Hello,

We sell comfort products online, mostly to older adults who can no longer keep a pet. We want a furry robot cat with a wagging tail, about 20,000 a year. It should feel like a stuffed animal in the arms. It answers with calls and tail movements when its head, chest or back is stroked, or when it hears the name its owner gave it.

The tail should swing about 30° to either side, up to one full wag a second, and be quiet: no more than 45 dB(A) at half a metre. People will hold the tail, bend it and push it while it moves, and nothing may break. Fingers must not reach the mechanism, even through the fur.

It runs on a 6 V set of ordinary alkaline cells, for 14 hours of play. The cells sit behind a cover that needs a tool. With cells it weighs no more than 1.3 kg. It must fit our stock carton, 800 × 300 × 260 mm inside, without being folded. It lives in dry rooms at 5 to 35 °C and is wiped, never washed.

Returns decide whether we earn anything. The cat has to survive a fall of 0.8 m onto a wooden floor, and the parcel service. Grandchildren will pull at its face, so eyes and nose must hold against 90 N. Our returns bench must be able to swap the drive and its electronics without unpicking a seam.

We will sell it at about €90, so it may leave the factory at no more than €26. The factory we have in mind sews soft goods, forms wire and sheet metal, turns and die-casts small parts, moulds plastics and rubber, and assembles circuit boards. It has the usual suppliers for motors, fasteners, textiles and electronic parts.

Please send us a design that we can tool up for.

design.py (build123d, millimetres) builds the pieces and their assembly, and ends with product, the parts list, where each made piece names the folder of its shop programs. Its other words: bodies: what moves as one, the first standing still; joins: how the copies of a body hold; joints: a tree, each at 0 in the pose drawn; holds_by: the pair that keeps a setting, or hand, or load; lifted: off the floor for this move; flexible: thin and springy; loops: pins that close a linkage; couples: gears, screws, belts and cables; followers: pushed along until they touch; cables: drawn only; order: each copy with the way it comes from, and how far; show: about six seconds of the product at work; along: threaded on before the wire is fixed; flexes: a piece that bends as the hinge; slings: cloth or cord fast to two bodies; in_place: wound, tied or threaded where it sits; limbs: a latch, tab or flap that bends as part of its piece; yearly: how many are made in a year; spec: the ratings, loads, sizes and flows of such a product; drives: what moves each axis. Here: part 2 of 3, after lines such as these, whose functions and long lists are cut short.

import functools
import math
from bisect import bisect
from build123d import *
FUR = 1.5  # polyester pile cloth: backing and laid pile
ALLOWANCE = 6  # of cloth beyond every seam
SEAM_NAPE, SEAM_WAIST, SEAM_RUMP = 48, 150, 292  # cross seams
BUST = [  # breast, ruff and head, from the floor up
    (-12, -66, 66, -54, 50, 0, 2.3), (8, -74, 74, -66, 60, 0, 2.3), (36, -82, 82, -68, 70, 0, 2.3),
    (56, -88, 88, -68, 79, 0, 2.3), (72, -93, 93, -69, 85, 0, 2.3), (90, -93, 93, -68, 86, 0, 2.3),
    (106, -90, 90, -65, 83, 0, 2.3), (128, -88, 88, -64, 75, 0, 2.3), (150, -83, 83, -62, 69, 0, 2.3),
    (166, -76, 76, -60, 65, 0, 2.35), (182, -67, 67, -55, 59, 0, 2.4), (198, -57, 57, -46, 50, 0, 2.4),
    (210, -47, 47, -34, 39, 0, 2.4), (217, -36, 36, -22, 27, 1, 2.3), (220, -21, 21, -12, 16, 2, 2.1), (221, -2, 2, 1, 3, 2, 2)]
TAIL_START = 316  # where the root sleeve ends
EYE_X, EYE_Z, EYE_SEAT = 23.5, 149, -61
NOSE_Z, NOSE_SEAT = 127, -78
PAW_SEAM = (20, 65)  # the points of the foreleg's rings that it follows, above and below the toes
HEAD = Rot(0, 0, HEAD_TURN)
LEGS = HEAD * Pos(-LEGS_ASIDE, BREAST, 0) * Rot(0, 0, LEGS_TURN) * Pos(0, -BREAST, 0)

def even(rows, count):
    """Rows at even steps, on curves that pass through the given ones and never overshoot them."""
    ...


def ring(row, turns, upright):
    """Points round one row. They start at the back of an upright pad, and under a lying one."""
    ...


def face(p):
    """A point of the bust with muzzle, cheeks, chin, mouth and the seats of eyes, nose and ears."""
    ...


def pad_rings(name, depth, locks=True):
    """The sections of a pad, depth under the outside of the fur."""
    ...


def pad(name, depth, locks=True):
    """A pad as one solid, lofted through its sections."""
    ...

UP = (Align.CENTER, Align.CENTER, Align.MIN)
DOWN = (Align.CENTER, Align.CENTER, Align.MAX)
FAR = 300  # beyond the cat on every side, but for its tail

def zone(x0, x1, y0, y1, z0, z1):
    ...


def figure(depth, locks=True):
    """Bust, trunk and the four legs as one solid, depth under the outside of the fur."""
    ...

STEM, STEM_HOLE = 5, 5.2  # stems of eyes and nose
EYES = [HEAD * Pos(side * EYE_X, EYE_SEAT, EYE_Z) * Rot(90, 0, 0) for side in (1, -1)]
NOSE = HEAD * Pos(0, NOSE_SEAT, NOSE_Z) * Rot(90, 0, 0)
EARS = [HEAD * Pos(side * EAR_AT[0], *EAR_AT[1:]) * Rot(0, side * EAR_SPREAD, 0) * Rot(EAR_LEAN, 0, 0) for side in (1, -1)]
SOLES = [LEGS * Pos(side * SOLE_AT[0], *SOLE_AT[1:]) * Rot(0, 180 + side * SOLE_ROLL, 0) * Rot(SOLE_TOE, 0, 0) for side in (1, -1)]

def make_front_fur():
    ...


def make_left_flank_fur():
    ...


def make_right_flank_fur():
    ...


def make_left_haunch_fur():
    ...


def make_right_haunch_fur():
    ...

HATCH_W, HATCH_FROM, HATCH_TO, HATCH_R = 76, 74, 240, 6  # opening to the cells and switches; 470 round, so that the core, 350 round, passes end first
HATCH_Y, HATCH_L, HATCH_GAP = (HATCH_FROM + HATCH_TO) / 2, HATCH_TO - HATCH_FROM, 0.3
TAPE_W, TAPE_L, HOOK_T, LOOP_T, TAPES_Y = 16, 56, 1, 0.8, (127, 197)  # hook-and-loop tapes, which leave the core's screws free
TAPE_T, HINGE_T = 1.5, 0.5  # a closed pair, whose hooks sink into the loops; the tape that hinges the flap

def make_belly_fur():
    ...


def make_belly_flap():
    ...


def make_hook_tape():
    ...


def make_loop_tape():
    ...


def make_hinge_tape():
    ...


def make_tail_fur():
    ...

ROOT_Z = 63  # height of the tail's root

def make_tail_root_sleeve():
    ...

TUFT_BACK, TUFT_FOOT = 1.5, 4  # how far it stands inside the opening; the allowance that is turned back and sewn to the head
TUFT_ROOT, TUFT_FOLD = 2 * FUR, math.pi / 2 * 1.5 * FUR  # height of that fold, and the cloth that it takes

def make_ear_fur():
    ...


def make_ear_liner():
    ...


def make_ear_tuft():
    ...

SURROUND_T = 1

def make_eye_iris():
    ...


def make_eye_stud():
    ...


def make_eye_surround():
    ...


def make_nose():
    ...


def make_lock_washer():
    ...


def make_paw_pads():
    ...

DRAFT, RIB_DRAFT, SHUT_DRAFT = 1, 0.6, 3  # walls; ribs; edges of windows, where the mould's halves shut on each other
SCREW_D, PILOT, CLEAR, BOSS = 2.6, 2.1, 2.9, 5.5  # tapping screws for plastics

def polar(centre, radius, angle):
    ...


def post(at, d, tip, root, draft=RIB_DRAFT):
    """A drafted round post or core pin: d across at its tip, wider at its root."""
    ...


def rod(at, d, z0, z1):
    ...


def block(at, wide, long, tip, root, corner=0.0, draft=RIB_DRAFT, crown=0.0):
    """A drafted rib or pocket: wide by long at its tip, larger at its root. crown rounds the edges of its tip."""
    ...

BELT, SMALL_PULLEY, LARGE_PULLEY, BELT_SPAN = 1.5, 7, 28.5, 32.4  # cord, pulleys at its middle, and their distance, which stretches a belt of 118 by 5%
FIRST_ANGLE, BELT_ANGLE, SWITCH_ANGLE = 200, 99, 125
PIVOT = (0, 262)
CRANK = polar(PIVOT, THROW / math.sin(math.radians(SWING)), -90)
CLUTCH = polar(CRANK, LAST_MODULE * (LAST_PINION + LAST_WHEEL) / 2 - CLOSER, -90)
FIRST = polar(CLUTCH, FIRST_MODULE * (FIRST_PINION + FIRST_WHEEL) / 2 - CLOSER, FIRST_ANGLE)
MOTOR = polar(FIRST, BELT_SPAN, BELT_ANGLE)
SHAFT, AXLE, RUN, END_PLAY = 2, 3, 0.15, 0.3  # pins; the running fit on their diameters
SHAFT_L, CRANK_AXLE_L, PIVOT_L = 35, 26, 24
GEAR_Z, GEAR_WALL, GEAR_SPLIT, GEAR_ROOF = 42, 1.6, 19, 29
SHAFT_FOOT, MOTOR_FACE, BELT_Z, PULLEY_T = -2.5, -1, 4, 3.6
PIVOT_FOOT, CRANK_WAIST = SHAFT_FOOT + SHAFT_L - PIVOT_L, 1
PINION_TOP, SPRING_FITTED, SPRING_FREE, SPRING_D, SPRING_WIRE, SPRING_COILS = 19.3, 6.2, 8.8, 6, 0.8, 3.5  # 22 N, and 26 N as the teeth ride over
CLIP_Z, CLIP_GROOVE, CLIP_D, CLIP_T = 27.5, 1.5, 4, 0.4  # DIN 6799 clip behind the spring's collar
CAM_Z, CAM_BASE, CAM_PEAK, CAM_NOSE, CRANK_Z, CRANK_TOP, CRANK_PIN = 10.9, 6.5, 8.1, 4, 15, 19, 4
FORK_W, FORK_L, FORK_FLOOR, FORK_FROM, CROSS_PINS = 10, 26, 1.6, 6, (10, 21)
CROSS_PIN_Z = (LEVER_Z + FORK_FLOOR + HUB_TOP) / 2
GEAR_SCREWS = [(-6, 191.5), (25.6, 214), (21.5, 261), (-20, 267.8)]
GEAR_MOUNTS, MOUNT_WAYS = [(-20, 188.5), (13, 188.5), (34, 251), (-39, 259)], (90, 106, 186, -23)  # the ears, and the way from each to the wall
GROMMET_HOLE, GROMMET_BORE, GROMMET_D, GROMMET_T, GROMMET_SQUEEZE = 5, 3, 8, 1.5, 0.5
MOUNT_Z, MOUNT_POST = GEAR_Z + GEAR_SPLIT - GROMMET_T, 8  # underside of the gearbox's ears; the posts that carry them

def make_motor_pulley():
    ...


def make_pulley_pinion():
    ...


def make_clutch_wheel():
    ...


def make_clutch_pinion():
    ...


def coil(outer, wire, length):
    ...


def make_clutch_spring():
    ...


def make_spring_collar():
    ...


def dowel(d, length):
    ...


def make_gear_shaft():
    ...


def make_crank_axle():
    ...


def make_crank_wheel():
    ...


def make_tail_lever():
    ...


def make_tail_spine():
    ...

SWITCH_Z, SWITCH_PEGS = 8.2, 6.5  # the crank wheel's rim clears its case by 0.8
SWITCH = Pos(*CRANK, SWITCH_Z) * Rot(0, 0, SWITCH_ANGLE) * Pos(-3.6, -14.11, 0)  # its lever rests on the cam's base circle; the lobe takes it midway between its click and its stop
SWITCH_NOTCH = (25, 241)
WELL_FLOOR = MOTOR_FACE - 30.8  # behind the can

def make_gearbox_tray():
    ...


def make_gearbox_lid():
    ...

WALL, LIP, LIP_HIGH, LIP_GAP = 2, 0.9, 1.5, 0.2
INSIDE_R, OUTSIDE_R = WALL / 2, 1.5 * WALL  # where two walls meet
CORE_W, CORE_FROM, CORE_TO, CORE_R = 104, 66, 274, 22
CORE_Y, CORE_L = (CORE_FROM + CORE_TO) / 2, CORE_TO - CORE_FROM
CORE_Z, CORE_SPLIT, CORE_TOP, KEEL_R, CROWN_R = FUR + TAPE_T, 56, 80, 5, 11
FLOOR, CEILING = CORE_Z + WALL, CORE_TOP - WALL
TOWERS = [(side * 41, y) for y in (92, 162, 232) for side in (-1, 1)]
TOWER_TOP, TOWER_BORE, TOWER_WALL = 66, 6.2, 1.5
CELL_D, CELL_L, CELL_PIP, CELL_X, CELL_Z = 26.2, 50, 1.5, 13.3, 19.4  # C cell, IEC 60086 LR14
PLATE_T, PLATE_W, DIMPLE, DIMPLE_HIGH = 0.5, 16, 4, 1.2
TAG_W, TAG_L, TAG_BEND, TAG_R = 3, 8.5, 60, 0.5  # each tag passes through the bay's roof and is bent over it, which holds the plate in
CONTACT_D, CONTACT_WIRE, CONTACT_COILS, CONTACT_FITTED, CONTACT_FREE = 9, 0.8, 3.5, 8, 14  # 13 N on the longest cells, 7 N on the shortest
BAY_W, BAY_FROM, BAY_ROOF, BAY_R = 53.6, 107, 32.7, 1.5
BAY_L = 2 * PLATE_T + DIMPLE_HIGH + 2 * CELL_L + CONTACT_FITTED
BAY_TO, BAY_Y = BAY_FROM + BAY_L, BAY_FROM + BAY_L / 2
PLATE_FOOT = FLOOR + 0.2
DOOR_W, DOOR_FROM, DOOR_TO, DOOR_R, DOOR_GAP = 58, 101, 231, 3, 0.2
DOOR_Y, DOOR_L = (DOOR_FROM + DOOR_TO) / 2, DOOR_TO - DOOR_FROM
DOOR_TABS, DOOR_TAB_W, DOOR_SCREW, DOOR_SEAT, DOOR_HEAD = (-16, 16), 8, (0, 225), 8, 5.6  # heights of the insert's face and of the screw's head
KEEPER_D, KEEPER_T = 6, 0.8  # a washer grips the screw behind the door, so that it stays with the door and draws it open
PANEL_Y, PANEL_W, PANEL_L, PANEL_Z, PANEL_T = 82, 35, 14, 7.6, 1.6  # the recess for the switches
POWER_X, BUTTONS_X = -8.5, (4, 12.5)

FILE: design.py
CONTROL_W, CONTROL_L, CONTROL_Y, CONTROL_Z, CONTROL_HOLES = 56, 22, 84, 17.4, [(-24, 0), (24, 0)]
CONTROL_PADS, CONTROL_PITCH = 7.5, 4.2
BOARD_T, BOARD_W, BOARD_L, BOARD_Y, BOARD_Z = 1.6, 64, 66, 145, 43
BOARD_HOLES = [(x, y) for x in (-25, 25) for y in (-28, 28)]
SPEAKER_AT, SPEAKER_Z, CLAMP_EARS, CLAMP_Z, GRILLE, GRILLE_PITCH = (0, 100), CEILING - 1, 23.5, 70, 3, 4.6
COAT_X, COAT_W, COAT_H, COAT_L, COAT_PITCH, COAT_GAP = 14, 15.6, 7, 16, 2.5, 0.2  # JST SM receptacle for the coat's leads, caught between the shells
TAIL_WINDOW, TAIL_WINDOW_TOP, SILL_TOP, HOOD_FROM, HOOD_TO = 63, 71.5, 60, CORE_TO - 6, CORE_TO + 8
HOOD_Y, HOOD_L, HOOD_W = (HOOD_FROM + HOOD_TO) / 2, HOOD_TO - HOOD_FROM, TAIL_WINDOW + 2 * WALL + 0.6


def tub(inset, end, radius):
    """The core from its parting to its floor or top, inset from the outside."""
    with BuildPart() as part:
        with BuildSketch(Plane.XY.offset(CORE_SPLIT)):
            with Locations((0, CORE_Y)):
                RectangleRounded(CORE_W - 2 * inset, CORE_L - 2 * inset, CORE_R - inset)
        extrude(amount=abs(end - CORE_SPLIT) - inset, dir=(0, 0, end - CORE_SPLIT), taper=DRAFT)
        fillet(part.faces().sort_by(Axis.Z)[-1 if end > CORE_SPLIT else 0].edges(), radius - inset)
    return part.part


def rim(inset, high):
    return block((0, CORE_Y), CORE_W - 2 * inset, CORE_L - 2 * inset, CORE_SPLIT + high, CORE_SPLIT, CORE_R - inset, DRAFT)


def hood(wide, long, top, shoulder, draft):
    """The hood's outside or its mouth, rounded where the cheeks meet the roof."""
    with BuildPart() as part:
        add(block((0, HOOD_Y), wide, long, top, CORE_SPLIT, draft=draft))
        fillet(part.faces().sort_by(Axis.Z)[-1].edges().filter_by(Axis.Y), shoulder)
    return part.part


def core_notches():
    return [hood(TAIL_WINDOW, HOOD_L + 8, TAIL_WINDOW_TOP, INSIDE_R, SHUT_DRAFT),
            block((COAT_X, CORE_FROM + 2), COAT_W + 2 * COAT_GAP, 8, CORE_SPLIT + COAT_H + COAT_GAP, CORE_SPLIT, draft=SHUT_DRAFT)]


def belly_humps(less=0):
    """What rises from the lower shell's floor: cell bay, switch recess, screw towers and gearbox posts, less so much of their walls."""
    seat_z = MOUNT_Z - GROMMET_T
    humps = [block((0, BAY_Y), BAY_W + 2 * (WALL - less), BAY_L + 2 * (WALL - less), BAY_ROOF + WALL - less, CORE_Z + 0.5, BAY_R + WALL - less, crown=OUTSIDE_R - less),
             block((0, DOOR_Y), DOOR_W + 2 * (WALL + DOOR_GAP - less), DOOR_L + 2 * (WALL + DOOR_GAP - less), FLOOR + WALL - less, CORE_Z + 0.5, DOOR_R + WALL - less),
             post(DOOR_SCREW, 13 - 2 * less, DOOR_SEAT + WALL - less, CORE_Z + 0.5), post(DOOR_SCREW, 8 - 2 * less, DOOR_SEAT + 8 - less, CORE_Z + 0.5),
             block((0, PANEL_Y), PANEL_W + 2 * (WALL - less), PANEL_L + 2 * (WALL - less), PANEL_Z + PANEL_T - less, CORE_Z + 0.5, 4 - less)]
    humps += [post(at, TOWER_BORE + 2 * (TOWER_WALL - less), TOWER_TOP - less, CORE_Z + 0.5) for at in TOWERS]
    return humps + [post(at, MOUNT_POST - 2 * less, seat_z - less, CORE_Z + 0.5) for at in GEAR_MOUNTS]


def bay_room():
    """The room for the cells, with a slot at each end for the contact plates."""
    with BuildPart() as room:
        add(block((0, BAY_Y), BAY_W, BAY_L, BAY_ROOF, CORE_Z, BAY_R, crown=INSIDE_R))
        front, rear = PLATE_W / 2, CELL_X + PLATE_W / 2
        for wall, way, edges in ((BAY_FROM, 1, [(x * CELL_X + side * front, side) for x in (-1, 1) for side in (-1, 1)]), (BAY_TO, -1, [(-rear, -1), (rear, 1)])):
            for x, side in edges:
                add([block((x + side * 1.1, wall + way * 0.6), 1.4, 3.2, CELL_Z + 1, BAY_ROOF + 0.5),
                     block((x + side * 0.15, wall + way * 1.7), 3.3, 1, CELL_Z + 1, BAY_ROOF + 0.5)], mode=Mode.SUBTRACT)
    return room.part


def make_lower_shell():
    seat_z = MOUNT_Z - GROMMET_T
    with BuildPart() as shell:
        add(tub(0, CORE_Z, KEEL_R))
        add(block((0, HOOD_Y), HOOD_W + 0.5, HOOD_L + 0.5, CORE_SPLIT - WALL, CORE_SPLIT, 1, DRAFT))
        fillet(shell.edges(Select.NEW).filter_by_position(Axis.Z, CORE_Z, CORE_SPLIT - 0.5), INSIDE_R)  # where the hood's floor meets the rear wall
        add(rim(WALL - LIP, LIP_HIGH))
        add([tub(WALL, CORE_Z, KEEL_R), block((0, CORE_Y), CORE_W - 2 * WALL, CORE_L - 2 * WALL, CORE_SPLIT, CORE_SPLIT + LIP_HIGH, CORE_R - WALL, DRAFT)], mode=Mode.SUBTRACT)
        add(core_notches(), mode=Mode.SUBTRACT)
        add(block((0, HOOD_TO - 0.8), TAIL_WINDOW, 1.6, SILL_TOP, CORE_SPLIT, 0.5, DRAFT))  # the hood's sill
        add(belly_humps())
        add([post(at, GROMMET_BORE - 0.15, seat_z + 7, seat_z) for at in GEAR_MOUNTS])  # pegs for the grommets
        for (x, y), level, root in [*(((x, BOARD_Y + y), BOARD_Z, BAY_ROOF + WALL) for x, y in BOARD_HOLES), *(((x, CONTROL_Y + y), CONTROL_Z, FLOOR) for x, y in CONTROL_HOLES)]:
            add(post((x, y), BOSS - 0.3, level, root - 1.5))
            add(post((x, y), PILOT - 0.1, root, level), mode=Mode.SUBTRACT)
        add(bay_room(), mode=Mode.SUBTRACT)
        add(block((0, DOOR_Y), DOOR_W + 2 * DOOR_GAP, DOOR_L + 2 * DOOR_GAP, FLOOR, CORE_Z, DOOR_R + DOOR_GAP), mode=Mode.SUBTRACT)
        add(door_windows(), mode=Mode.SUBTRACT)
        add([post(DOOR_SCREW, 9.4, DOOR_SEAT, CORE_Z), rod(DOOR_SCREW, 4, DOOR_SEAT, DOOR_SEAT + 6.3)], mode=Mode.SUBTRACT)  # M3 heat-set insert
        add([block((x, y), TAG_W + 0.6, 1.1, BAY_ROOF - INSIDE_R, BAY_ROOF + WALL) for x in (-CELL_X, CELL_X) for y in (BAY_FROM + 0.55, BAY_TO - 0.55)], mode=Mode.SUBTRACT)
        add(block((0, PANEL_Y), PANEL_W, PANEL_L, PANEL_Z, CORE_Z, 2), mode=Mode.SUBTRACT)
        add([block((POWER_X, PANEL_Y), 9, 4, PANEL_Z + PANEL_T, PANEL_Z, 0.5), *(rod((x, PANEL_Y), 4.3, PANEL_Z, PANEL_Z + PANEL_T) for x in BUTTONS_X)], mode=Mode.SUBTRACT)
        add([post(at, TOWER_BORE, TOWER_TOP - WALL, CORE_Z) for at in TOWERS], mode=Mode.SUBTRACT)
        add([rod(at, CLEAR, TOWER_TOP - WALL, TOWER_TOP) for at in TOWERS], mode=Mode.SUBTRACT)
        add([post(at, MOUNT_POST - 2 * TOWER_WALL, seat_z - WALL, CORE_Z) for at in GEAR_MOUNTS], mode=Mode.SUBTRACT)
    return shell.part


def door_windows():
    return [block((x, DOOR_FROM), DOOR_TAB_W + 1, 7.4, FLOOR, FLOOR + WALL) for x in DOOR_TABS]


def make_upper_shell():
    room, envelope = tub(WALL, CORE_TOP, CROWN_R), tub(WALL / 2, CORE_TOP, CROWN_R)
    ears = [(SPEAKER_AT[0] + side * CLAMP_EARS, SPEAKER_AT[1]) for side in (-1, 1)]
    tube_z = MOUNT_Z + 2 * GROMMET_T - GROMMET_SQUEEZE
    with BuildPart() as shell:
        add(tub(0, CORE_TOP, CROWN_R))
        add(hood(HOOD_W, HOOD_L, TAIL_WINDOW_TOP + WALL, OUTSIDE_R, DRAFT))
        fillet(shell.edges(Select.NEW).filter_by_position(Axis.Z, CORE_SPLIT + 1, CORE_TOP), INSIDE_R)  # where the hood meets the rear wall
        add([room, rim(WALL - LIP - LIP_GAP, LIP_HIGH + 2 * LIP_GAP), *core_notches()], mode=Mode.SUBTRACT)
        for places, d, bore, tip in ((TOWERS, BOSS, PILOT - 0.1, TOWER_TOP), (ears, BOSS - 0.3, PILOT - 0.1, CLAMP_Z), (GEAR_MOUNTS, BOSS + 0.3, GROMMET_BORE + 0.1, tube_z)):
            add([post(at, d, tip, CORE_TOP) & envelope for at in places])  # screw bosses, and tubes that bear on the grommets
            add([post(at, bore, CEILING - 0.6, tip) for at in places], mode=Mode.SUBTRACT)
        add(post(SPEAKER_AT, SPEAKER_D + 3, SPEAKER_Z - 1, CEILING))  # the speaker's seat
        add([post(SPEAKER_AT, SPEAKER_D + 0.4, SPEAKER_Z, SPEAKER_Z - 1), post(SPEAKER_AT, SPEAKER_D - 2 * SPEAKER_RIM, CEILING, SPEAKER_Z)], mode=Mode.SUBTRACT)
        with Locations((*SPEAKER_AT, CEILING)):
            with Locations(*[(GRILLE_PITCH * (i + j / 2), GRILLE_PITCH * j * math.sqrt(3) / 2) for i in range(-3, 4) for j in range(-3, 4) if abs(i + j) < 4]):
                Cylinder(GRILLE / 2, WALL, align=UP, mode=Mode.SUBTRACT)
    return shell.part


def make_speaker_clamp():
    top, foot = SPEAKER_Z - SPEAKER_RIM_H - 0.5, CLAMP_Z - GEAR_WALL
    with BuildPart() as clamp:
        with BuildSketch(Plane.XY.offset(foot)):
            SlotCenterToCenter(2 * CLAMP_EARS, 7)
            Circle(SPEAKER_D / 2 + 1)
        extrude(amount=GEAR_WALL, taper=2 * DRAFT)
        add(post((0, 0), SPEAKER_D - 0.6, top, foot))
        add([post((0, 0), SPEAKER_D - 3.8, top, foot), *(rod((side * CLAMP_EARS, 0), CLEAR, foot, top) for side in (-1, 1))], mode=Mode.SUBTRACT)
    return clamp.part


def make_battery_door():
    top = FLOOR
    with BuildPart() as door:
        add(block((0, DOOR_Y), DOOR_W - 0.05, DOOR_L - 0.05, top, CORE_Z, DOOR_R))
        for x in DOOR_TABS:
            with BuildSketch(Plane.YZ.offset(x)):
                Polygon((DOOR_FROM + 1.8, top - 0.5), (DOOR_FROM + 1.7, top + 1.6), (DOOR_FROM - 2.4, top + 1.6), (DOOR_FROM - 3, top + 1),
                        (DOOR_FROM - 3, top + 0.1), (DOOR_FROM + 0.05, top + 0.1), (DOOR_FROM + 0.05, top - 0.5), align=None)
            extrude(amount=DOOR_TAB_W / 2, both=True)
        add([block((x, BAY_Y), 1.2, BAY_L - 24, CELL_Z - CELL_D / 2, top) for x in (-CELL_X, CELL_X)])  # ribs under the cells
        add(post(DOOR_SCREW, 8.9, DOOR_SEAT, top))
        add([post(DOOR_SCREW, 6.2, DOOR_HEAD, CORE_Z), rod(DOOR_SCREW, 3.4, CORE_Z, DOOR_SEAT), post(DOOR_SCREW, KEEPER_D + 0.5, DOOR_SEAT - KEEPER_T, DOOR_SEAT)], mode=Mode.SUBTRACT)
        add(block((-14, DOOR_TO - 4), 12, 2, CORE_Z + 0.9, CORE_Z, 0.8), mode=Mode.SUBTRACT)  # nail grip
    return door.part


PLATE_UP, PLATE_DOWN, PLATE_R = BAY_ROOF - INSIDE_R - CELL_Z, CELL_Z - PLATE_FOOT, 0.5  # a contact plate, about the cell's axis; it ends where the bay's corner begins
TERMINAL_AXES, BRIDGE_AXES = [0], [-CELL_X, CELL_X]  # the columns of cells that each plate serves
TAG_KNEE, TAG_ARC = PLATE_UP + INSIDE_R + WALL + 0.2, math.radians(TAG_BEND) * (TAG_R + PLATE_T / 2)
TAG_EYE, TAG_EYE_AT = 1.2, PLATE_UP + TAG_L - 1.8
BENT = Pos(0, TAG_KNEE, -TAG_R) * Rot(-TAG_BEND, 0, 0) * Pos(0, -TAG_KNEE - TAG_ARC, TAG_R)  # takes a tag's end from flat to bent


def plate_line(axes):
    left, right = axes[0] - PLATE_W / 2, axes[-1] + PLATE_W / 2
    tags = [(x + side * TAG_W / 2, PLATE_UP + up) for x in axes[::-1] for side, up in ((1, 0), (1, TAG_L), (-1, TAG_L), (-1, 0))]
    return [(left, -PLATE_DOWN), (right, -PLATE_DOWN), (right, PLATE_UP), *tags, (left, PLATE_UP)]


def plate_blank(axes, eye=0):
    """A contact plate as it leaves the die, with its tags straight."""
    with BuildPart() as plate:
        with BuildSketch() as outline:
            Polygon(*plate_line(axes), align=None)
            fillet(outline.vertices(), PLATE_R)
        extrude(amount=PLATE_T)
        for z, mode in ((PLATE_T, Mode.ADD), (0, Mode.SUBTRACT)):  # the dimple meets a cell's pip, or centres a spring
            with Locations(*[(x, 0, z) for x in axes]):
                Cone(DIMPLE / 2 + DIMPLE_HIGH, DIMPLE / 2, DIMPLE_HIGH, align=UP, mode=mode)
        if eye:
            add(rod((0, TAG_EYE_AT), eye, 0, PLATE_T), mode=Mode.SUBTRACT)
    return plate.part


def contact_plate(axes, eye=0):
    blank = plate_blank(axes, eye)
    with BuildPart() as plate:
        add(blank & zone(-FAR, FAR, -FAR, TAG_KNEE, -FAR, FAR))
        with BuildSketch(Plane.XZ.offset(-TAG_KNEE)):
            with Locations(*[(x, PLATE_T / 2) for x in axes]):
                Rectangle(TAG_W, PLATE_T)
        revolve(axis=Axis((0, TAG_KNEE, -TAG_R), (-1, 0, 0)), revolution_arc=TAG_BEND)
        add([BENT * (blank & zone(x - TAG_W, x + TAG_W, TAG_KNEE + TAG_ARC, FAR, -FAR, FAR)) for x in axes])
    return plate.part


def make_battery_terminal():
    return contact_plate(TERMINAL_AXES, TAG_EYE)


def make_battery_bridge():
    return contact_plate(BRIDGE_AXES)


def make_contact_spring():
    return coil(CONTACT_D, CONTACT_WIRE, CONTACT_FITTED)


def circuit_board(wide, long, holes):
    with BuildPart() as board:
        with BuildSketch():
            RectangleRounded(wide, long, BOARD_R)
            for x, y, d in holes:
                with Locations((x, y)):
                    Circle(d / 2, mode=Mode.SUBTRACT)
        extrude(amount=BOARD_T)
    return board.part


BOARD_HOLE, BOARD_R = 2.7, 2
POWER_PINS, POWER_PIN_HOLE, BUTTON_LEGS, BUTTON_HOLE = (-4.7, 0, 4.7), 1.6, (6.5, 4.5), 1
CONTROL = Pos(0, CONTROL_Y, CONTROL_Z + BOARD_T) * Rot(0, 180, 0)  # its parts face the belly
POWER_AT = (-POWER_X, PANEL_Y - CONTROL_Y)
BUTTONS_AT = [(-x, PANEL_Y - CONTROL_Y) for x in BUTTONS_X]
JST, JST_OFFSET = {"PH": (2, 3.9, 4.5, 6, 8), "XH": (2.5, 4.9, 5.75, 7, 9.8)}, 0.55  # pitch, length beyond the pins, depth, height, height with its plug; the body's middle from the pins
# x, y, series, ways. No two are alike, so that the leads cannot be swapped; spare ways stay empty.
SOCKETS = {"battery": (-14.75, -28.5, "XH", 2), "control": (-3, -29, "PH", 5), "speaker": (14, -29, "PH", 4),
           "sensors": (23, -17, "PH", 6), "motor": (-12, 29, "PH", 2), "centre": (13, 29, "PH", 3)}
CONNECTORS = {"battery": "Battery", "control": "Five way", "speaker": "Four way", "sensors": "Six way", "motor": "Two way", "centre": "Three way"}


def make_main_board():
    return circuit_board(BOARD_W, BOARD_L, [(x, y, BOARD_HOLE) for x, y in BOARD_HOLES])


def make_control_board():
    legs = [(x + across * BUTTON_LEGS[1] / 2, y + along * BUTTON_LEGS[0] / 2, BUTTON_HOLE) for x, y in BUTTONS_AT for across in (-1, 1) for along in (-1, 1)]
    return circuit_board(CONTROL_W, CONTROL_L, [*((x, y, BOARD_HOLE) for x, y in CONTROL_HOLES), *((POWER_AT[0] + x, POWER_AT[1], POWER_PIN_HOLE) for x in POWER_PINS), *legs])


# ---------------------------------------------------------------- behind the face
BACKING_T, BACKING_R, SNOUT_D = 1.5, 9, 13.6
BACKING = HEAD * Pos(0, EYE_SEAT + FUR, EYE_Z) * Rot(90, 0, 0)  # its front lies on the fur behind the eyes
SNOUT_AT, SNOUT_L = (0, NOSE_Z - EYE_Z), EYE_SEAT - NOSE_SEAT
BOOT_D, BOOT_L, BOOT_FLOOR, SOUND_HOLE = 8, 4.5, 1, 2


def snout(less):
    return post(SNOUT_AT, SNOUT_D - 2 * less, SNOUT_L - less, -BACKING_T, 2)


def make_face_backing():
    with BuildPart() as backing:
        with BuildSketch():
            SlotCenterToCenter(2 * EYE_X, 2 * BACKING_R)
            Polygon((-EYE_X, -2), (-BACKING_R + 1, SNOUT_AT[1] - 5), (BACKING_R - 1, SNOUT_AT[1] - 5), (EYE_X, -2), align=None)
            with Locations(SNOUT_AT):
                Circle(BACKING_R + 1)
        extrude(amount=-BACKING_T)
        add([snout(0), post((0, 0), BOOT_D + 2.4, -BACKING_T - BOOT_L, -1)])
        add([snout(BACKING_T), post((0, 0), BOOT_D - 0.2, -BACKING_T, -BACKING_T - BOOT_L)], mode=Mode.SUBTRACT)
        add([rod(at, d, -BACKING_T, SNOUT_L) for at, d in (((-EYE_X, 0), STEM_HOLE), ((EYE_X, 0), STEM_HOLE), (SNOUT_AT, STEM_HOLE), ((0, 0), SOUND_HOLE))], mode=Mode.SUBTRACT)
    return backing.part


def make_microphone_boot():
    with BuildPart() as boot:
        Cylinder(BOOT_D / 2, BOOT_L, align=DOWN)
        add([rod((0, 0), MIC_D - 0.2, -BOOT_L, -BOOT_FLOOR), rod((0, 0), SOUND_HOLE, -BOOT_L, 0)], mode=Mode.SUBTRACT)
    return boot.part


# ---------------------------------------------------------------- bought parts
MOTOR_D, MOTOR_FLATS, MOTOR_L, MOTOR_CAP, MOTOR_TAGS, MOTOR_BOSS, MOTOR_SHAFT_L = 24.2, 18.3, MOTOR_FACE - WELL_FLOOR, 6, 3.5, 8, 10  # size 280
MOTOR_TAG_X = 8
SPEAKER_D, SPEAKER_H, SPEAKER_RIM, SPEAKER_RIM_H, SPEAKER_TRAY, SPEAKER_FLOOR, SPEAKER_CUP = 36, 5.5, 2.4, 0.7, 3, 29, 16
MIC_D, MIC_H, MIC_PITCH = 6, 2.7, 2.2


def make_motor():
    with BuildPart() as motor:
        for less, top, length in ((0, 0, MOTOR_L - MOTOR_CAP), (1, MOTOR_CAP - MOTOR_L, MOTOR_CAP)):  # can and end cap
            with BuildSketch(Plane.XY.offset(top)):
                Circle((MOTOR_D - less) / 2)
                Rectangle(MOTOR_D + 1, MOTOR_FLATS - less, mode=Mode.INTERSECT)
            extrude(amount=-length)
        fillet(motor.faces().sort_by(Axis.Z)[-1].edges(), 0.9)
        Cylinder(MOTOR_BOSS / 2, 2, align=UP)
        Cylinder(SHAFT / 2 + 0.02, 6, mode=Mode.SUBTRACT)
        with Locations((0, 0, -MOTOR_L)):
            Cylinder(MOTOR_BOSS / 2, MOTOR_TAGS / 2, align=DOWN)
        with Locations((-MOTOR_TAG_X, 0, -MOTOR_L), (MOTOR_TAG_X, 0, -MOTOR_L)):
            Box(0.4, 2.4, MOTOR_TAGS, align=DOWN)
    return motor.part


def make_motor_shaft():
    with BuildPart() as shaft:
        add(rod((0, 0), SHAFT, -2.9, MOTOR_SHAFT_L))
        chamfer(shaft.edges().group_by(Axis.Z)[-1], 0.2)
    return shaft.part


def make_motor_capacitor():
    with BuildPart() as capacitor:  # a disc, its legs spread to the motor's tags
        Cylinder(2.5, 2.2)
        fillet(capacitor.edges().filter_by(GeomType.CIRCLE), 0.9)
        for side in (-1, 1):
            foot = Vector(side * (MOTOR_TAG_X - 0.44), 6.5, 0)
            add([Solid.make_cylinder(0.25, foot.length, Plane((0, 0, 0), z_dir=foot)), Pos(foot) * Solid.make_sphere(0.27)])
    return capacitor.part


def make_belt():
    slope = math.degrees(math.asin((LARGE_PULLEY - SMALL_PULLEY) / 2 / BELT_SPAN))
    large, small = [[polar(centre, d / 2, side * (90 - slope)) for side in (1, -1)] for centre, d in (((0, 0), LARGE_PULLEY), ((BELT_SPAN, 0), SMALL_PULLEY))]
    with BuildPart() as belt:
        with BuildLine() as middle:
            run = Line(large[0], small[0])
            ThreePointArc(small[0], (BELT_SPAN + SMALL_PULLEY / 2, 0), small[1])
            Line(small[1], large[1])
            ThreePointArc(large[1], (-LARGE_PULLEY / 2, 0), large[0])
        with BuildSketch(Plane(run @ 0, z_dir=run % 0)):
            Circle(BELT / 2)
        sweep(path=middle.wire())
    return belt.part


def make_clutch_clip():
    with BuildPart() as clip:
        with BuildSketch():
            Circle(CLIP_D / 2)
            Circle(CLIP_GROOVE / 2, mode=Mode.SUBTRACT)
            Rectangle(CLIP_D, 0.85 * CLIP_GROOVE, align=(Align.MIN, Align.CENTER), mode=Mode.SUBTRACT)
        extrude(amount=CLIP_T)
    return clip.part


def make_tail_pivot():
    return dowel(AXLE, PIVOT_L)


def make_cross_pin():
    return dowel(SHAFT, FORK_W)


def pan_screw(d, length, head, high, tip, tip_l):
    with BuildPart() as screw:
        with BuildSketch(Plane.XZ):
            with BuildLine():
                Polyline((0, high), (0, -length), (tip / 2, -length), (d / 2, tip_l - length), (d / 2, 0), (head / 2, 0), (head / 2, high / 2))
                RadiusArc((head / 2, high / 2), (head / 3, high), -high * 0.7)
                Line((head / 3, high), (0, high))
            make_face()
        revolve(axis=Axis.Z)
        with Locations((0, 0, high)):
            for turn in (0, 90):  # cross recess
                Box(head * 0.55, 0.6, high * 0.6, rotation=(0, 0, turn), align=DOWN, mode=Mode.SUBTRACT)
    return screw.part


def make_short_screw():
    return pan_screw(SCREW_D, 8, 4.9, 2.16, 0.5, 2.08)


def make_long_screw():
    return pan_screw(SCREW_D, 10, 4.9, 2.16, 0.5, 2.08)


def make_door_screw():
    return pan_screw(3, 8, 5.6, 2.4, 2.3, 0.36)


def make_screw_keeper():
    with BuildPart() as washer:  # its bore is drawn as the thread has opened it
        Cylinder(KEEPER_D / 2, KEEPER_T, align=DOWN)
        Cylinder(1.48, KEEPER_T, align=DOWN, mode=Mode.SUBTRACT)
    return washer.part


def make_door_insert():
    with BuildPart() as insert:
        Cylinder(2, 4, align=DOWN)
        Cylinder(1.5, 4, align=DOWN, mode=Mode.SUBTRACT)
    return insert.part


def make_grommet():
    with BuildPart() as grommet:
        with Locations((0, 0, GROMMET_T / 2), (0, 0, -1.5 * GROMMET_T)):
            Cylinder(GROMMET_D / 2, GROMMET_T)
        fillet(grommet.edges().filter_by(GeomType.CIRCLE), 0.6)
        Cylinder(GROMMET_HOLE / 2, GROMMET_T, align=DOWN)
        Cylinder(GROMMET_BORE / 2, 6 * GROMMET_T, mode=Mode.SUBTRACT)
    return grommet.part


def make_cell():
    with BuildPart() as cell:
        Cylinder(CELL_D / 2, CELL_L - CELL_PIP, align=UP)
        fillet(cell.edges().filter_by(GeomType.CIRCLE), 1)
        Cylinder(3.2, CELL_L, align=UP)
    return cell.part


SWITCH_HINGE, SWITCH_SLOPE, SWITCH_T = (-5.4, 5.3), 12.5, 5.8  # lever microswitch 13 x 6
SWITCH_TAGS = (-5.08, 0, 5.08)


def make_centre_switch():
    with BuildPart() as case:
        with Locations((0, 1.75, 0)):
            Box(12.8, 6.5, SWITCH_T, align=UP)
        chamfer(case.edges().filter_by(Axis.Z), 0.4)
        add([rod((side * SWITCH_PEGS / 2, 0), 2, 0, SWITCH_T) for side in (-1, 1)], mode=Mode.SUBTRACT)
        with Locations((-1.5, 3.6, SWITCH_T / 2)):
            Box(2.5, 2.8, 1.7, mode=Mode.SUBTRACT)  # the plunger's guide
        with Locations((*SWITCH_HINGE, SWITCH_T / 2)):
            Cylinder(0.65, 3.4, mode=Mode.SUBTRACT)
        with Locations(*[(x, -3.25, SWITCH_T / 2) for x in SWITCH_TAGS]):
            Box(0.5, 3.5, 1.2)
    return case.part


def make_centre_switch_lever():
    with BuildPart() as lever:
        with Locations(Location((*SWITCH_HINGE, SWITCH_T / 2), (0, 0, SWITCH_SLOPE))):
            Cylinder(0.6, 3.2)
            with Locations((5.4, 0, 0)):
                Box(10.8, 0.3, 3.2)
        with Locations((-1.5, 5.03, SWITCH_T / 2)):
            Cylinder(0.8, 2.06, rotation=(90, 0, 0))  # plunger
    return lever.part


POWER_H, POWER_TRAVEL = 8, 4


def make_power_switch():
    with BuildPart() as body:
        Box(12.3, 6.5, POWER_H, align=UP)
        with Locations((0, 0, POWER_H)):
            Box(12.7, 6.9, POWER_H - 0.8, align=DOWN)
            Box(4.2 + POWER_TRAVEL, 3.2, 2, mode=Mode.SUBTRACT)
        with Locations(*[(x, 0, -1.2) for x in POWER_PINS]):
            Box(1.2, 0.4, 4)
    return body.part


def make_power_switch_slider():
    with BuildPart() as slider:
        with Locations((-POWER_TRAVEL / 2, 0, POWER_H - 0.95)):
            Box(4, 3, 4.95, align=UP)
    return slider.part


def make_push_switch():
    with BuildPart() as body:
        Box(6, 6, 3.5, align=UP)
        with Locations((0, 0, 1.3)):
            with GridLocations(*BUTTON_LEGS, 2, 2):
                Box(0.3, 0.7, 4.8, align=DOWN)
            with GridLocations(0, BUTTON_LEGS[1], 1, 2):
                Box(BUTTON_LEGS[0], 0.7, 0.3, align=DOWN)
        add(rod((0, 0), 3.7, 2.2, 3.5), mode=Mode.SUBTRACT)
    return body.part


def make_push_switch_button():
    with BuildPart() as button:
        add(rod((0, 0), 3.5, 2.7, 11))
        chamfer(button.faces().sort_by(Axis.Z)[-1].edges(), 0.15)
    return button.part


SPEAKER_TAG_Y, SPEAKER_TAG_X = (SPEAKER_FLOOR + SPEAKER_CUP) / 4, 1.6


def make_speaker():
    edge, floor = SPEAKER_D / 2 - SPEAKER_RIM - 0.8, SPEAKER_FLOOR / 2
    with BuildPart() as speaker:
        with BuildSketch(Plane.XZ):  # gasket, basket, magnet and cone
            Polygon((0, -SPEAKER_H), (SPEAKER_CUP / 2, -SPEAKER_H), (SPEAKER_CUP / 2, -SPEAKER_TRAY - 0.5), (floor + 0.4, -SPEAKER_TRAY - 0.5), (edge + 0.5, -SPEAKER_RIM_H - 0.5),
                    (SPEAKER_D / 2, -SPEAKER_RIM_H - 0.5), (SPEAKER_D / 2, 0), (edge + 0.8, 0), (edge + 0.8, -SPEAKER_RIM_H), (edge - 2, -SPEAKER_RIM_H), (5.8, -2.2), (3, -1.2), (0, -0.9), align=None)
        revolve(axis=Axis.Z)
        with Locations((0, SPEAKER_TAG_Y, -SPEAKER_TRAY - 0.5)):
            Box(6, 5, 0.6, align=DOWN)
        add([rod((side * SPEAKER_TAG_X, SPEAKER_TAG_Y), 2.4, -SPEAKER_TRAY - 1.3, -SPEAKER_TRAY - 1) for side in (-1, 1)])
    return speaker.part


def make_microphone():
    with BuildPart() as capsule:
        Cylinder(MIC_D / 2, MIC_H, align=UP)
        fillet(capsule.edges().filter_by(GeomType.CIRCLE), 0.2)
        add([rod((side * MIC_PITCH / 2, 0), 1.3, -0.2, 0) for side in (-1, 1)])
    return capsule.part


def jst_socket(name):
    x, y, series, ways = SOCKETS[name]
    pitch, ends, deep, high, top = JST[series]
    span = (ways - 1) * pitch
    with BuildPart() as socket:
        with Locations((0, -JST_OFFSET, 0)):
            Box(span + ends, deep, high, align=UP)
            with Locations((0, 0, 1.5)):
                Box(span + ends - 1, deep - 1, high, align=UP, mode=Mode.SUBTRACT)
            with Locations((0, deep / 2 - 0.2, 2)):
                Box(span - 0.6, 1, high, align=UP, mode=Mode.SUBTRACT)  # keyway
    return socket.part


def jst_plug(name):
    x, y, series, ways = SOCKETS[name]
    pitch, ends, deep, high, top = JST[series]
    span = (ways - 1) * pitch
    with BuildPart() as plug:
        with Locations((0, -JST_OFFSET, 0)):
            with Locations((0, 0, 1.5)):
                Box(span + ends - 0.97, deep - 0.97, top - 1.5, align=UP)
            with Locations((0, 0, high + 0.5)):
                Box(span + ends - 0.1, deep - 0.1, top - high - 0.5, align=UP)
            with Locations((0, deep / 2 - 0.3, 2.5)):
                Box(span - 0.9, 0.5, high - 2, align=UP)  # key
    return plug.part


def make_two_way_socket():
    return jst_socket("motor")


def make_three_way_socket():
    return jst_socket("centre")


def make_four_way_socket():
    return jst_socket("speaker")


def make_five_way_socket():
    return jst_socket("control")


def make_six_way_socket():
    return jst_socket("sensors")


def make_battery_socket():
    return jst_socket("battery")


def make_two_way_plug():
    return jst_plug("motor")


def make_three_way_plug():
    return jst_plug("centre")


def make_four_way_plug():
    return jst_plug("speaker")


def make_five_way_plug():
    return jst_plug("control")


def make_six_way_plug():
    return jst_plug("sensors")


def make_battery_plug():
    return jst_plug("battery")


COAT_MOUTH, COAT_GRIP = 7, 7  # how far the plug goes in, and how far it stands out


def make_coat_socket():
    with BuildPart() as socket:  # z runs out of the core, from the middle of its wall
        Box(COAT_W, COAT_H, COAT_L)
        with Locations(*[(0, 0, side * (WALL / 2 + COAT_GAP + 0.7)) for side in (-1, 1)]):
            Box(COAT_W + 5, COAT_H - 2, 1.2)  # panel wings
        with Locations((0, 0, COAT_L / 2)):
            Box(COAT_W - 2, COAT_H - 2, COAT_MOUTH, align=DOWN, mode=Mode.SUBTRACT)
            with Locations((0, COAT_H / 2, 0)):
                Box(2, 2, 4, align=DOWN, mode=Mode.SUBTRACT)  # keyway
    return socket.part


def make_coat_plug():
    with BuildPart() as plug:
        with Locations((0, 0, COAT_L / 2)):
            Box(COAT_W - 1.97, COAT_H - 1.97, COAT_MOUTH, align=DOWN)
            Box(COAT_W - 1, COAT_H - 1, COAT_GRIP, align=UP)
            with Locations((0, COAT_H / 2 - 0.8, 0)):
                Box(1.6, 0.6, 3.6, align=DOWN)  # key
    return plug.part

# ---------------------------------------------------------------- touch electrodes, liner and filling
CLOTH, SPOT_D, SPOT_T = 0.5, 4, 0.2  # nickel-coated polyester cloth, and the copper tape on it that takes the lead
TIE_D = 4  # a cable tie, drawn round the head's leads
PATCHES = {  # the pad that each lies on, and its edges there
    "crown": ("bust", (-18, 18, -34, -4, 200, FAR)),
    "breast": ("bust", (-20, 20, -FAR, 0, 58, 90)),
    "back": ("trunk", (-26, 26, 118, 148, 90, FAR))}
FILL_DEPTH, CHANNEL, WADDING_FROM = 2.6, 12, TAIL_START + ALLOWANCE  # the leads lie in channels
# The liner is a pocket for the core, sewn all round to the belly and to the root of the tail: the fibre lies between it and the fur, and the hatch opens only into it.
LINING, POCKET_GAP = 0.5, 0.25  # polyester tricot; its room round the core
POUCH_X, POUCH_W, POUCH_FROM, POUCH_TOP, POUCH_R = 9, 42, 38, 72, 8  # at its front, for the coat's plug and the slack of its leads
EYELET, EYELET_D = (0, POUCH_FROM, 60), 5.5  # the leads' hole, stitched shut round them
TUNNEL = [(CORE_TO - 16, -42, 42, 48, 78, ROOT_Z, 3), (HOOD_TO + 1, -38.5, 38.5, 42, 84, ROOT_Z, 2.6), (SEAM_RUMP, -24.4, 24.4, 38.8, 87.4, 62, 2.05)]  # over the hood, to the rump's seam
NECK, NECK_TIES = (0, 0, 104), [(0, 32, 62), (2, 10, 94)]  # the hollow where the head's leads lie in a loop and part; the ties before it


def electrode(name):
    on, edges = PATCHES[name]
    with BuildPart() as patch:
        add(pad(on, FUR) & zone(*edges))
        add(pad(on, FUR + CLOTH), mode=Mode.SUBTRACT)
    return patch.part


def make_crown_electrode():
    return electrode("crown")


def make_breast_electrode():
    return electrode("breast")


def make_back_electrode():
    return electrode("back")


def spot(place, *point):
    return tuple((place * Pos(*point)).position)


def under_cloth(name, near):
    """The nearest place on the inside of an electrode that lies on this pad; its z points inward."""
    outer, inner = [[p for points in pad_rings(name, depth) for p in points] for depth in (FUR, FUR + CLOTH)]
    p, q = min(zip(inner, outer), key=lambda pair: math.dist(pair[0], near))
    return Plane(p, z_dir=Vector(p) - Vector(q)).location


def make_solder_spot():
    with BuildPart() as foil:
        Cylinder(SPOT_D / 2, SPOT_T, align=UP)
    return foil.part


def make_cable_tie():
    with BuildPart() as tie:
        Cylinder(TIE_D / 2 + 1, 2.5)
        with Locations((TIE_D / 2 + 2, 0, 0)):
            Box(4, 4.4, 4.4)
            with Locations((0.4, 0, 0)):
                Box(1.2, 4.4, 2.7, mode=Mode.SUBTRACT)  # the strap's slot
        Cylinder(TIE_D / 2, 5, mode=Mode.SUBTRACT)
    return tie.part


def channel(start, end):
    way = Vector(end) - Vector(start)
    return Solid.make_cylinder(CHANNEL / 2, way.length + 4, Plane(start, z_dir=way))


BACK_RUN = [(4, 28, 72), (25, 54, 87), (24, 124, 91)]
MIC_TAGS = [spot(BACKING, side * MIC_PITCH / 2, 0, -BACKING_T - BOOT_FLOOR - MIC_H - 0.2) for side in (-1, 1)]
MIC_WAY = spot(BACKING, 0, -3, -18)
SPOTS = [HEAD * under_cloth("bust", (0, -14, 218)), HEAD * under_cloth("bust", (0, -68, 80)), under_cloth("trunk", (20, 140, 104))]
CROWN_TAG, BREAST_TAG, BACK_TAG = [spot(place, 0, 0, SPOT_T) for place in SPOTS]


def tunnel_rings(depth, rows=TUNNEL, count=48):
    """The sections of the liner's tunnel, depth under its outside."""
    turns = [2 * math.pi * j / count for j in range(count)]
    return [ring((y, x0 + depth, x1 - depth, z0 + depth, z1 - depth, middle, n), turns, False) for y, x0, x1, z0, z1, middle, n in rows]


@functools.cache
def pocket(depth):
    """The liner's form, depth under its outside; it runs on past the belly and the rump."""
    out, rings = LINING - depth, tunnel_rings(depth, [*TUNNEL, (SEAM_RUMP + 10, *TUNNEL[-1][1:])])
    tunnel = Solid.make_loft([Wire(Edge.make_spline(points, periodic=True, parameters=list(range(len(points) + 1)))) for points in rings], ruled=True)
    bags = []
    for at, wide, long, top, corner, crown in (((0, CORE_Y), CORE_W + 2 * POCKET_GAP, CORE_L + 2 * POCKET_GAP, CORE_TOP, CORE_R, CROWN_R - 1),
                                               ((POUCH_X, CORE_FROM), POUCH_W, 2 * (CORE_FROM - POUCH_FROM), POUCH_TOP, POUCH_R, POUCH_R - 2)):
        with BuildPart() as bag:
            with BuildSketch(Plane.XY.offset(top + out)):
                with Locations(at):
                    RectangleRounded(wide + 2 * out, long + 2 * out, corner + out)
            extrude(amount=-top - 10)
            fillet(bag.faces().sort_by(Axis.Z)[-1].edges(), crown + out)
        bags.append(bag.part)
    return tunnel.fuse(*bags)


def make_core_liner():
    outside, inside = pocket(0), pocket(LINING)
    with BuildPart() as liner:
        add(outside & zone(-FAR, FAR, -FAR, SEAM_RUMP, FUR, FAR))
        add(inside, mode=Mode.SUBTRACT)
        with Locations(EYELET):
            Cylinder(EYELET_D / 2, 6 * LINING, rotation=(90, 0, 0), mode=Mode.SUBTRACT)
    return liner.part


def make_body_filling():
    liner = pocket(0)
    with BuildPart() as filling:
        add(figure(FILL_DEPTH, False) & zone(-FAR, FAR, -FAR, SEAM_RUMP, FUR, FAR))
        add([liner, BACKING * zone(-36, 36, -46, 13, -24, 30)], mode=Mode.SUBTRACT)
        add([Pos(*NECK) * Solid.make_sphere(2 * CHANNEL), Pos(*NECK_TIES[0]) * Solid.make_sphere(CHANNEL + 2)], mode=Mode.SUBTRACT)
        for start, end in [*((NECK, end) for end in (NECK_TIES[0], MIC_WAY, CROWN_TAG, BREAST_TAG)), *zip(BACK_RUN, [*BACK_RUN[1:], BACK_TAG])]:
            add(channel(start, end), mode=Mode.SUBTRACT)
    return filling.part


def make_tail_filling():
    spine = Pos(*PIVOT, GEAR_Z) * make_tail_spine()
    with BuildPart() as wadding:  # rolled and quilted into a tube that grips the spine; it springs out against the fur, right to the tip
        add(pad("tail", FUR) & zone(-FAR, FAR, WADDING_FROM, 2 * FAR, 0, FAR))
        add(spine, mode=Mode.SUBTRACT)
    return wadding.part


# ---------------------------------------------------------------- places
GEARBOX = Pos(0, 0, GEAR_Z)
AT_MOTOR, AT_FIRST, AT_CLUTCH, AT_CRANK, AT_PIVOT = [Pos(*at, GEAR_Z) for at in (MOTOR, FIRST, CLUTCH, CRANK, PIVOT)]
CAN = AT_MOTOR * Pos(0, 0, MOTOR_FACE) * Rot(0, 0, 90)
MAIN = Pos(0, BOARD_Y, BOARD_Z)
PLUGS = {name: MAIN * Pos(x, y, BOARD_T) for name, (x, y, series, ways) in SOCKETS.items()}
POWER = CONTROL * Pos(*POWER_AT, BOARD_T)
BUTTONS = [CONTROL * Pos(*at, BOARD_T) * Rot(0, 0, 90) for at in BUTTONS_AT]
FORWARD, BACKWARD, UPSIDE_DOWN = Rot(90, 0, 0), Rot(0, 0, 180) * Rot(90, 0, 0), Rot(180, 0, 0)
TERMINALS = [Pos(side * CELL_X, BAY_FROM, CELL_Z) * BACKWARD for side in (-1, 1)]  # plus, minus
CONTACTS = [Pos(-CELL_X, BAY_TO - PLATE_T, CELL_Z) * FORWARD, Pos(CELL_X, BAY_FROM + PLATE_T, CELL_Z) * BACKWARD]
CELLS = [place * Pos(0, 0, CONTACT_FITTED + k * CELL_L) for place in CONTACTS for k in (0, 1)]
SHORT_SCREWS = [*(GEARBOX * Pos(*at, GEAR_SPLIT + GEAR_WALL) for at in GEAR_SCREWS), *(MAIN * Pos(*at, BOARD_T) for at in BOARD_HOLES),
                *(Pos(x, CONTROL_Y + y, CONTROL_Z + BOARD_T) for x, y in CONTROL_HOLES),
                *(Pos(SPEAKER_AT[0] + side * CLAMP_EARS, SPEAKER_AT[1], CLAMP_Z - GEAR_WALL) * UPSIDE_DOWN for side in (-1, 1))]
LOCKS = [BACKING * Pos(EYE_X, 0, -BACKING_T), BACKING * Pos(-EYE_X, 0, -BACKING_T), BACKING * Pos(*SNOUT_AT, SNOUT_L - BACKING_T)]
COAT = Pos(COAT_X, CORE_FROM + WALL / 2, CORE_SPLIT + COAT_H / 2) * FORWARD
TIES = [Pos(*at) * Rot(tilt, 0, 180) for at, tilt in zip(NECK_TIES, (65, 45))]
TUFTS = [place * Pos(0, TUFT_BACK, TUFT_ROOT) * FORWARD for place in EARS]
EDGES = [*(Pos(side * HATCH_W / 2, y, FUR) * Rot(0, 0, turn) for y in TAPES_Y for side, turn in ((1, 0), (-1, 180))), Pos(0, HATCH_TO, FUR) * Rot(0, 0, 90)]  # of the hatch; x points out of it
LOOPS = [place * Pos(side * (TAPE_W / 4 + HATCH_GAP), 0, 0) for side in (1, -1) for place in EDGES]  # on the belly, then on the flap

if __name__ == "__main__":
    assembly = Compound(children=[
        Location() * make_lower_shell(),  # Lower shell-1
        Location() * make_upper_shell(),  # Upper shell-1
        *[Pos(*at, TOWER_TOP - WALL) * UPSIDE_DOWN * make_long_screw() for at in TOWERS],  # Long screw
        *[place * make_short_screw() for place in SHORT_SCREWS],  # Short screw
        Location() * make_battery_door(),  # Battery door-1
        Pos(*DOOR_SCREW, DOOR_SEAT) * UPSIDE_DOWN * make_door_insert(),  # Door insert-1
        Pos(*DOOR_SCREW, DOOR_HEAD) * UPSIDE_DOWN * make_door_screw(),  # Door screw-1
        Pos(*DOOR_SCREW, DOOR_SEAT) * make_screw_keeper(),  # Screw keeper-1
        *[place * make_battery_terminal() for place in TERMINALS],  # Battery terminal
        Pos(0, BAY_TO, CELL_Z) * FORWARD * make_battery_bridge(),  # Battery bridge-1
        *[place * make_contact_spring() for place in CONTACTS],  # Contact spring
        *[place * make_cell() for place in CELLS],  # Cell
        MAIN * make_main_board(),  # Main board-1
        PLUGS["motor"] * make_two_way_socket(),  # Two way socket-1
        PLUGS["centre"] * make_three_way_socket(),  # Three way socket-1
        PLUGS["speaker"] * make_four_way_socket(),  # Four way socket-1
        PLUGS["control"] * make_five_way_socket(),  # Five way socket-1
        PLUGS["sensors"] * make_six_way_socket(),  # Six way socket-1
        PLUGS["battery"] * make_battery_socket(),  # Battery socket-1
        PLUGS["motor"] * make_two_way_plug(),  # Two way plug-1
        PLUGS["centre"] * make_three_way_plug(),  # Three way plug-1
        PLUGS["speaker"] * make_four_way_plug(),  # Four way plug-1
        PLUGS["control"] * make_five_way_plug(),  # Five way plug-1
        PLUGS["sensors"] * make_six_way_plug(),  # Six way plug-1
        PLUGS["battery"] * make_battery_plug(),  # Battery plug-1
        COAT * make_coat_socket(),  # Coat socket-1
        COAT * make_coat_plug(),  # Coat plug-1
        CONTROL * make_control_board(),  # Control board-1
        POWER * make_power_switch(),  # Power switch-1
        POWER * make_power_switch_slider(),  # Power switch slider-1
        *[place * make_push_switch() for place in BUTTONS],  # Push switch
        *[place * make_push_switch_button() for place in BUTTONS],  # Push switch button
        Pos(*SPEAKER_AT, SPEAKER_Z) * make_speaker(),  # Speaker-1
        Pos(*SPEAKER_AT, 0) * make_speaker_clamp(),  # Speaker clamp-1
        GEARBOX * make_gearbox_tray(),  # Gearbox tray-1
        GEARBOX * make_gearbox_lid(),  # Gearbox lid-1
        *[Pos(*at, MOUNT_Z + GROMMET_T) * make_grommet() for at in GEAR_MOUNTS],  # Grommet
        CAN * make_motor(),  # Motor-1
        CAN * make_motor_shaft(),  # Motor shaft-1
        CAN * Pos(0, -6.5, 0.7 - MOTOR_L - MOTOR_TAGS) * make_motor_capacitor(),  # Motor capacitor-1
        AT_MOTOR * make_motor_pulley(),  # Motor pulley-1
        AT_FIRST * Pos(0, 0, BELT_Z) * Rot(0, 0, BELT_ANGLE) * make_belt(),  # Belt-1
        *[place * Pos(0, 0, SHAFT_FOOT) * make_gear_shaft() for place in (AT_FIRST, AT_CLUTCH)],  # Gear shaft
        AT_FIRST * make_pulley_pinion(),  # Pulley pinion-1
        AT_CLUTCH * make_clutch_wheel(),  # Clutch wheel-1
        AT_CLUTCH * make_clutch_pinion(),  # Clutch pinion-1
        AT_CLUTCH * Pos(0, 0, PINION_TOP) * make_clutch_spring(),  # Clutch spring-1
        AT_CLUTCH * make_spring_collar(),  # Spring collar-1
        AT_CLUTCH * Pos(0, 0, CLIP_Z) * make_clutch_clip(),  # Clutch clip-1
        AT_CRANK * make_crank_wheel(),  # Crank wheel-1
        AT_CRANK * Pos(0, 0, CRANK_TOP - GEAR_WALL - CRANK_AXLE_L) * make_crank_axle(),  # Crank axle-1
        GEARBOX * SWITCH * make_centre_switch(),  # Centre switch-1
        GEARBOX * SWITCH * make_centre_switch_lever(),  # Centre switch lever-1
        AT_PIVOT * Pos(0, 0, PIVOT_FOOT) * make_tail_pivot(),  # Tail pivot-1
        AT_PIVOT * make_tail_lever(),  # Tail lever-1
        *[AT_PIVOT * Pos(-FORK_W / 2, y, CROSS_PIN_Z) * Rot(0, 90, 0) * make_cross_pin() for y in CROSS_PINS],  # Cross pin
        AT_PIVOT * make_tail_spine(),  # Tail spine-1
        Location() * make_tail_filling(),  # Tail filling-1
        Location() * make_tail_fur(),  # Tail fur-1
        Pos(0, 0, ROOT_Z) * make_tail_root_sleeve(),  # Tail root sleeve-1
        Location() * make_front_fur(),  # Front fur-1
        Location() * make_left_flank_fur(),  # Left flank fur-1
        Location() * make_right_flank_fur(),  # Right flank fur-1
        Location() * make_left_haunch_fur(),  # Left haunch fur-1
        Location() * make_right_haunch_fur(),  # Right haunch fur-1
        Location() * make_belly_fur(),  # Belly fur-1
        Pos(0, HATCH_Y - HATCH_GAP / 2, 0) * make_belly_flap(),  # Belly flap-1
        Pos(0, HATCH_FROM, FUR) * Rot(0, 0, 90) * make_hinge_tape(),  # Hinge tape-1
        *[place * Pos(0, 0, TAPE_T - HOOK_T) * make_hook_tape() for place in EDGES],  # Hook tape
        *[place * make_loop_tape() for place in LOOPS],  # Loop tape
        Location() * make_core_liner(),  # Core liner-1
        Location() * make_body_filling(),  # Body filling-1
        HEAD * make_crown_electrode(),  # Crown electrode-1
        HEAD * make_breast_electrode(),  # Breast electrode-1
        Location() * make_back_electrode(),  # Back electrode-1
        *[place * make_solder_spot() for place in SPOTS],  # Solder spot
        *[place * make_cable_tie() for place in TIES],  # Cable tie
        *[place * make_ear_fur() for place in EARS],  # Ear fur
        *[place * make_ear_liner() for place in EARS],  # Ear liner
        *[place * make_ear_tuft() for place in TUFTS],  # Ear tuft
        *[place * Pos(0, 0, SURROUND_T / 2) * Rot(0, turn, 0) * make_eye_surround() for place, turn in zip(EYES, (0, 180))],  # Eye surround
        *[place * Pos(0, 0, SURROUND_T) * make_eye_iris() for place in EYES],  # Eye iris
        *[place * Pos(0, 0, SURROUND_T) * make_eye_stud() for place in EYES],  # Eye stud
        NOSE * make_nose(),  # Nose-1
        BACKING * make_face_backing(),  # Face backing-1
        *[place * make_lock_washer() for place in LOCKS],  # Lock washer
        BACKING * Pos(0, 0, -BACKING_T) * make_microphone_boot(),  # Microphone boot-1
        BACKING * Pos(0, 0, -BACKING_T - BOOT_FLOOR - MIC_H) * make_microphone(),  # Microphone-1
        *[place * make_paw_pads() for place in SOLES],  # Paw pads
    ])


# ---------------------------------------------------------------- the product
def made(material, finish, *names, **more):
    return {name: {"folder": name.lower().replace(" ", "_"), "material": material, "finish": finish, **more} for name in names}


def bought(name, material, finish, grams):
    return {"bought": name, "material": material, "finish": finish, "grams": grams}


def copies(name, first, last):
    return [f"{name}-{k}" for k in range(first, last + 1)]


def connectors(half):
    """The copies of the main board's sockets, or of their plugs."""
    return [f"{name} {half}-1" for name in CONNECTORS.values()]


def put(names, way, travel, **more):
    return {"put": [names] if isinstance(names, str) else names, "from": list(way), "travel": travel, **more}


def group(name, first, *steps):
    return {"group": name, "steps": [{"put": [first] if isinstance(first, str) else first}, *steps]}


def upright(name, moves, at, **more):
    return {"name": name, "type": "hinge", "on": "frame", "moves": moves, "at": [*at, GEAR_Z], "axis": [0, 0, 1], **more}


def cord(d, finish, *points, start=None, end=None):
    """A lead or thread through these points; start and end are its directions there."""
    ways = [Vector(b) - Vector(a) for a, b in zip(points, points[1:])]
    ways = [Vector(start or ways[0]), *(a.normalized() + b.normalized() for a, b in zip(ways, ways[1:])), Vector(end or ways[-1])]
    return {"d": d, "finish": finish, "through": [["frame", list(p), list(way.normalized())] for p, way in zip(points, ways)]}


def pin(name, k):
    """The mouth of a plug's kth cavity, counted from 1."""
    x, y, series, ways = SOCKETS[name]
    pitch, ends, deep, high, top = JST[series]
    return spot(PLUGS[name], (k - (ways + 1) / 2) * pitch, 0, top)


def coat_pin(k, z):
    """The kth cavity of the coat's socket or plug."""
    return spot(COAT, (k - 3) * COAT_PITCH, 0, z)


def on_face(x, z, proud=0):
    """The point of the shorn face at x and z, so far proud of it."""
    _, _, half, front, _, middle, n = min(even(BUST, 400)[0], key=lambda row: abs(row[0] - z))
    x, y, z = face((x, middle - (middle - front) * (1 - abs(x / half) ** n) ** (1 / n), z))
    return spot(HEAD, x, y - proud, z)


def paw_seam(side):
    """The seam over a paw's toes, from its upper outer side to its sole."""
    rings = pad_rings("foreleg", 0)
    column, opposite = PAW_SEAM
    points = [*(points[column] for points in rings[5:0:-1]), rings[0][column], *(points[opposite] for points in rings[1:3])]
    return [spot(LEGS, side * x, y - 0.1, z) for x, y, z in points]


def beside(points, x=0, z=0):
    return [(p[0] + x, p[1], p[2] + z) for p in points]


TOP, BELOW, AHEAD, BEHIND, LEFT, RIGHT = (0, 0, 1), (0, 0, -1), (0, -1, 0), (0, 1, 0), (1, 0, 0), (-1, 0, 0)
FACE_WAY, HEAD_WAY = tuple(Plane(NOSE).z_dir), tuple(-Plane(NOSE).z_dir)
POWER_WIRE, SIGNAL_WIRE = 1.3, 0.9  # 24 and 28 AWG
RED, BLACK, YELLOW, BLUE, GREEN, WHITE = [colour + " plastic" for colour in ("red", "black", "yellow", "blue", "green", "white")]
BATTERY_WAYS = [[(-14, 103.5, 50), (-15, 109, 60)], [(10, 103, 48), (0, 104, 55), (-11, 110, 59)]]
CONTROL_WAY = [(0, 93, 44), (0, 99, 59), (0, 109, 63)]
MOTOR_WAY = [(-33.5, 232, 27), (-33.5, 208, 32), (-35, 190, 42), (-32, 180, 55), (-21, 175, 62)]
SWITCH_WAY = [(*SWITCH_NOTCH, 55), (31, 234, 56), (33, 222, 56), (32, 200, 58), (20, 179, 62)]
SENSOR_WAY = [(23, 119, 61), (21, 100, 60)]
SPEAKER_WAY = [(0, 113.5, 66.8), (-3, 124, 66.5), (-9, 146, 69), (-6, 166, 69), (4, 172, 69), (12, 162, 69), (12, 132, 68), (12, 119, 62)]  # 140 long, so that the upper shell can lie beside the lower
POUCH_WAY = [(14, 47, 48), (14, 48, 22), (7, 48, 13), (0, 48, 22), (0, 46, 52), EYELET]  # some 85 of slack lets the plug come out of the hatch
NECK_WAY = [*POUCH_WAY, *NECK_TIES, (3.5, -3, 107), (4, 1, 119), (1, 13, 117), (-4, 13, 105), (-5, 1, 100)]  # its loop gives 55 of slack
HEAD_LEADS = [(WHITE, [(-3, -11, 108), (5, -19, 120), MIC_WAY], MIC_TAGS[0]), (BLACK, [(-3, -11, 108), (5, -19, 120), MIC_WAY], MIC_TAGS[1]),
              (YELLOW, [(-6, -10, 106), (-3, -6, 122), (0.5, -3.5, 134)], CROWN_TAG), (GREEN, [(0, -13, 98), (6, -25, 95)], BREAST_TAG)]
FULL_SPEED, MOTOR_RATED, MOTOR_STALL, MESH_YIELD, GEAR_YIELD = 6000, 0.002, 0.01, 0.95, 0.7  # rpm, N m and N m at 4.4 V, to which the motor is throttled; one mesh, the whole train
GREASED, DRY = 0.15, 0.3  # friction in the gearbox as built, and once its grease is gone
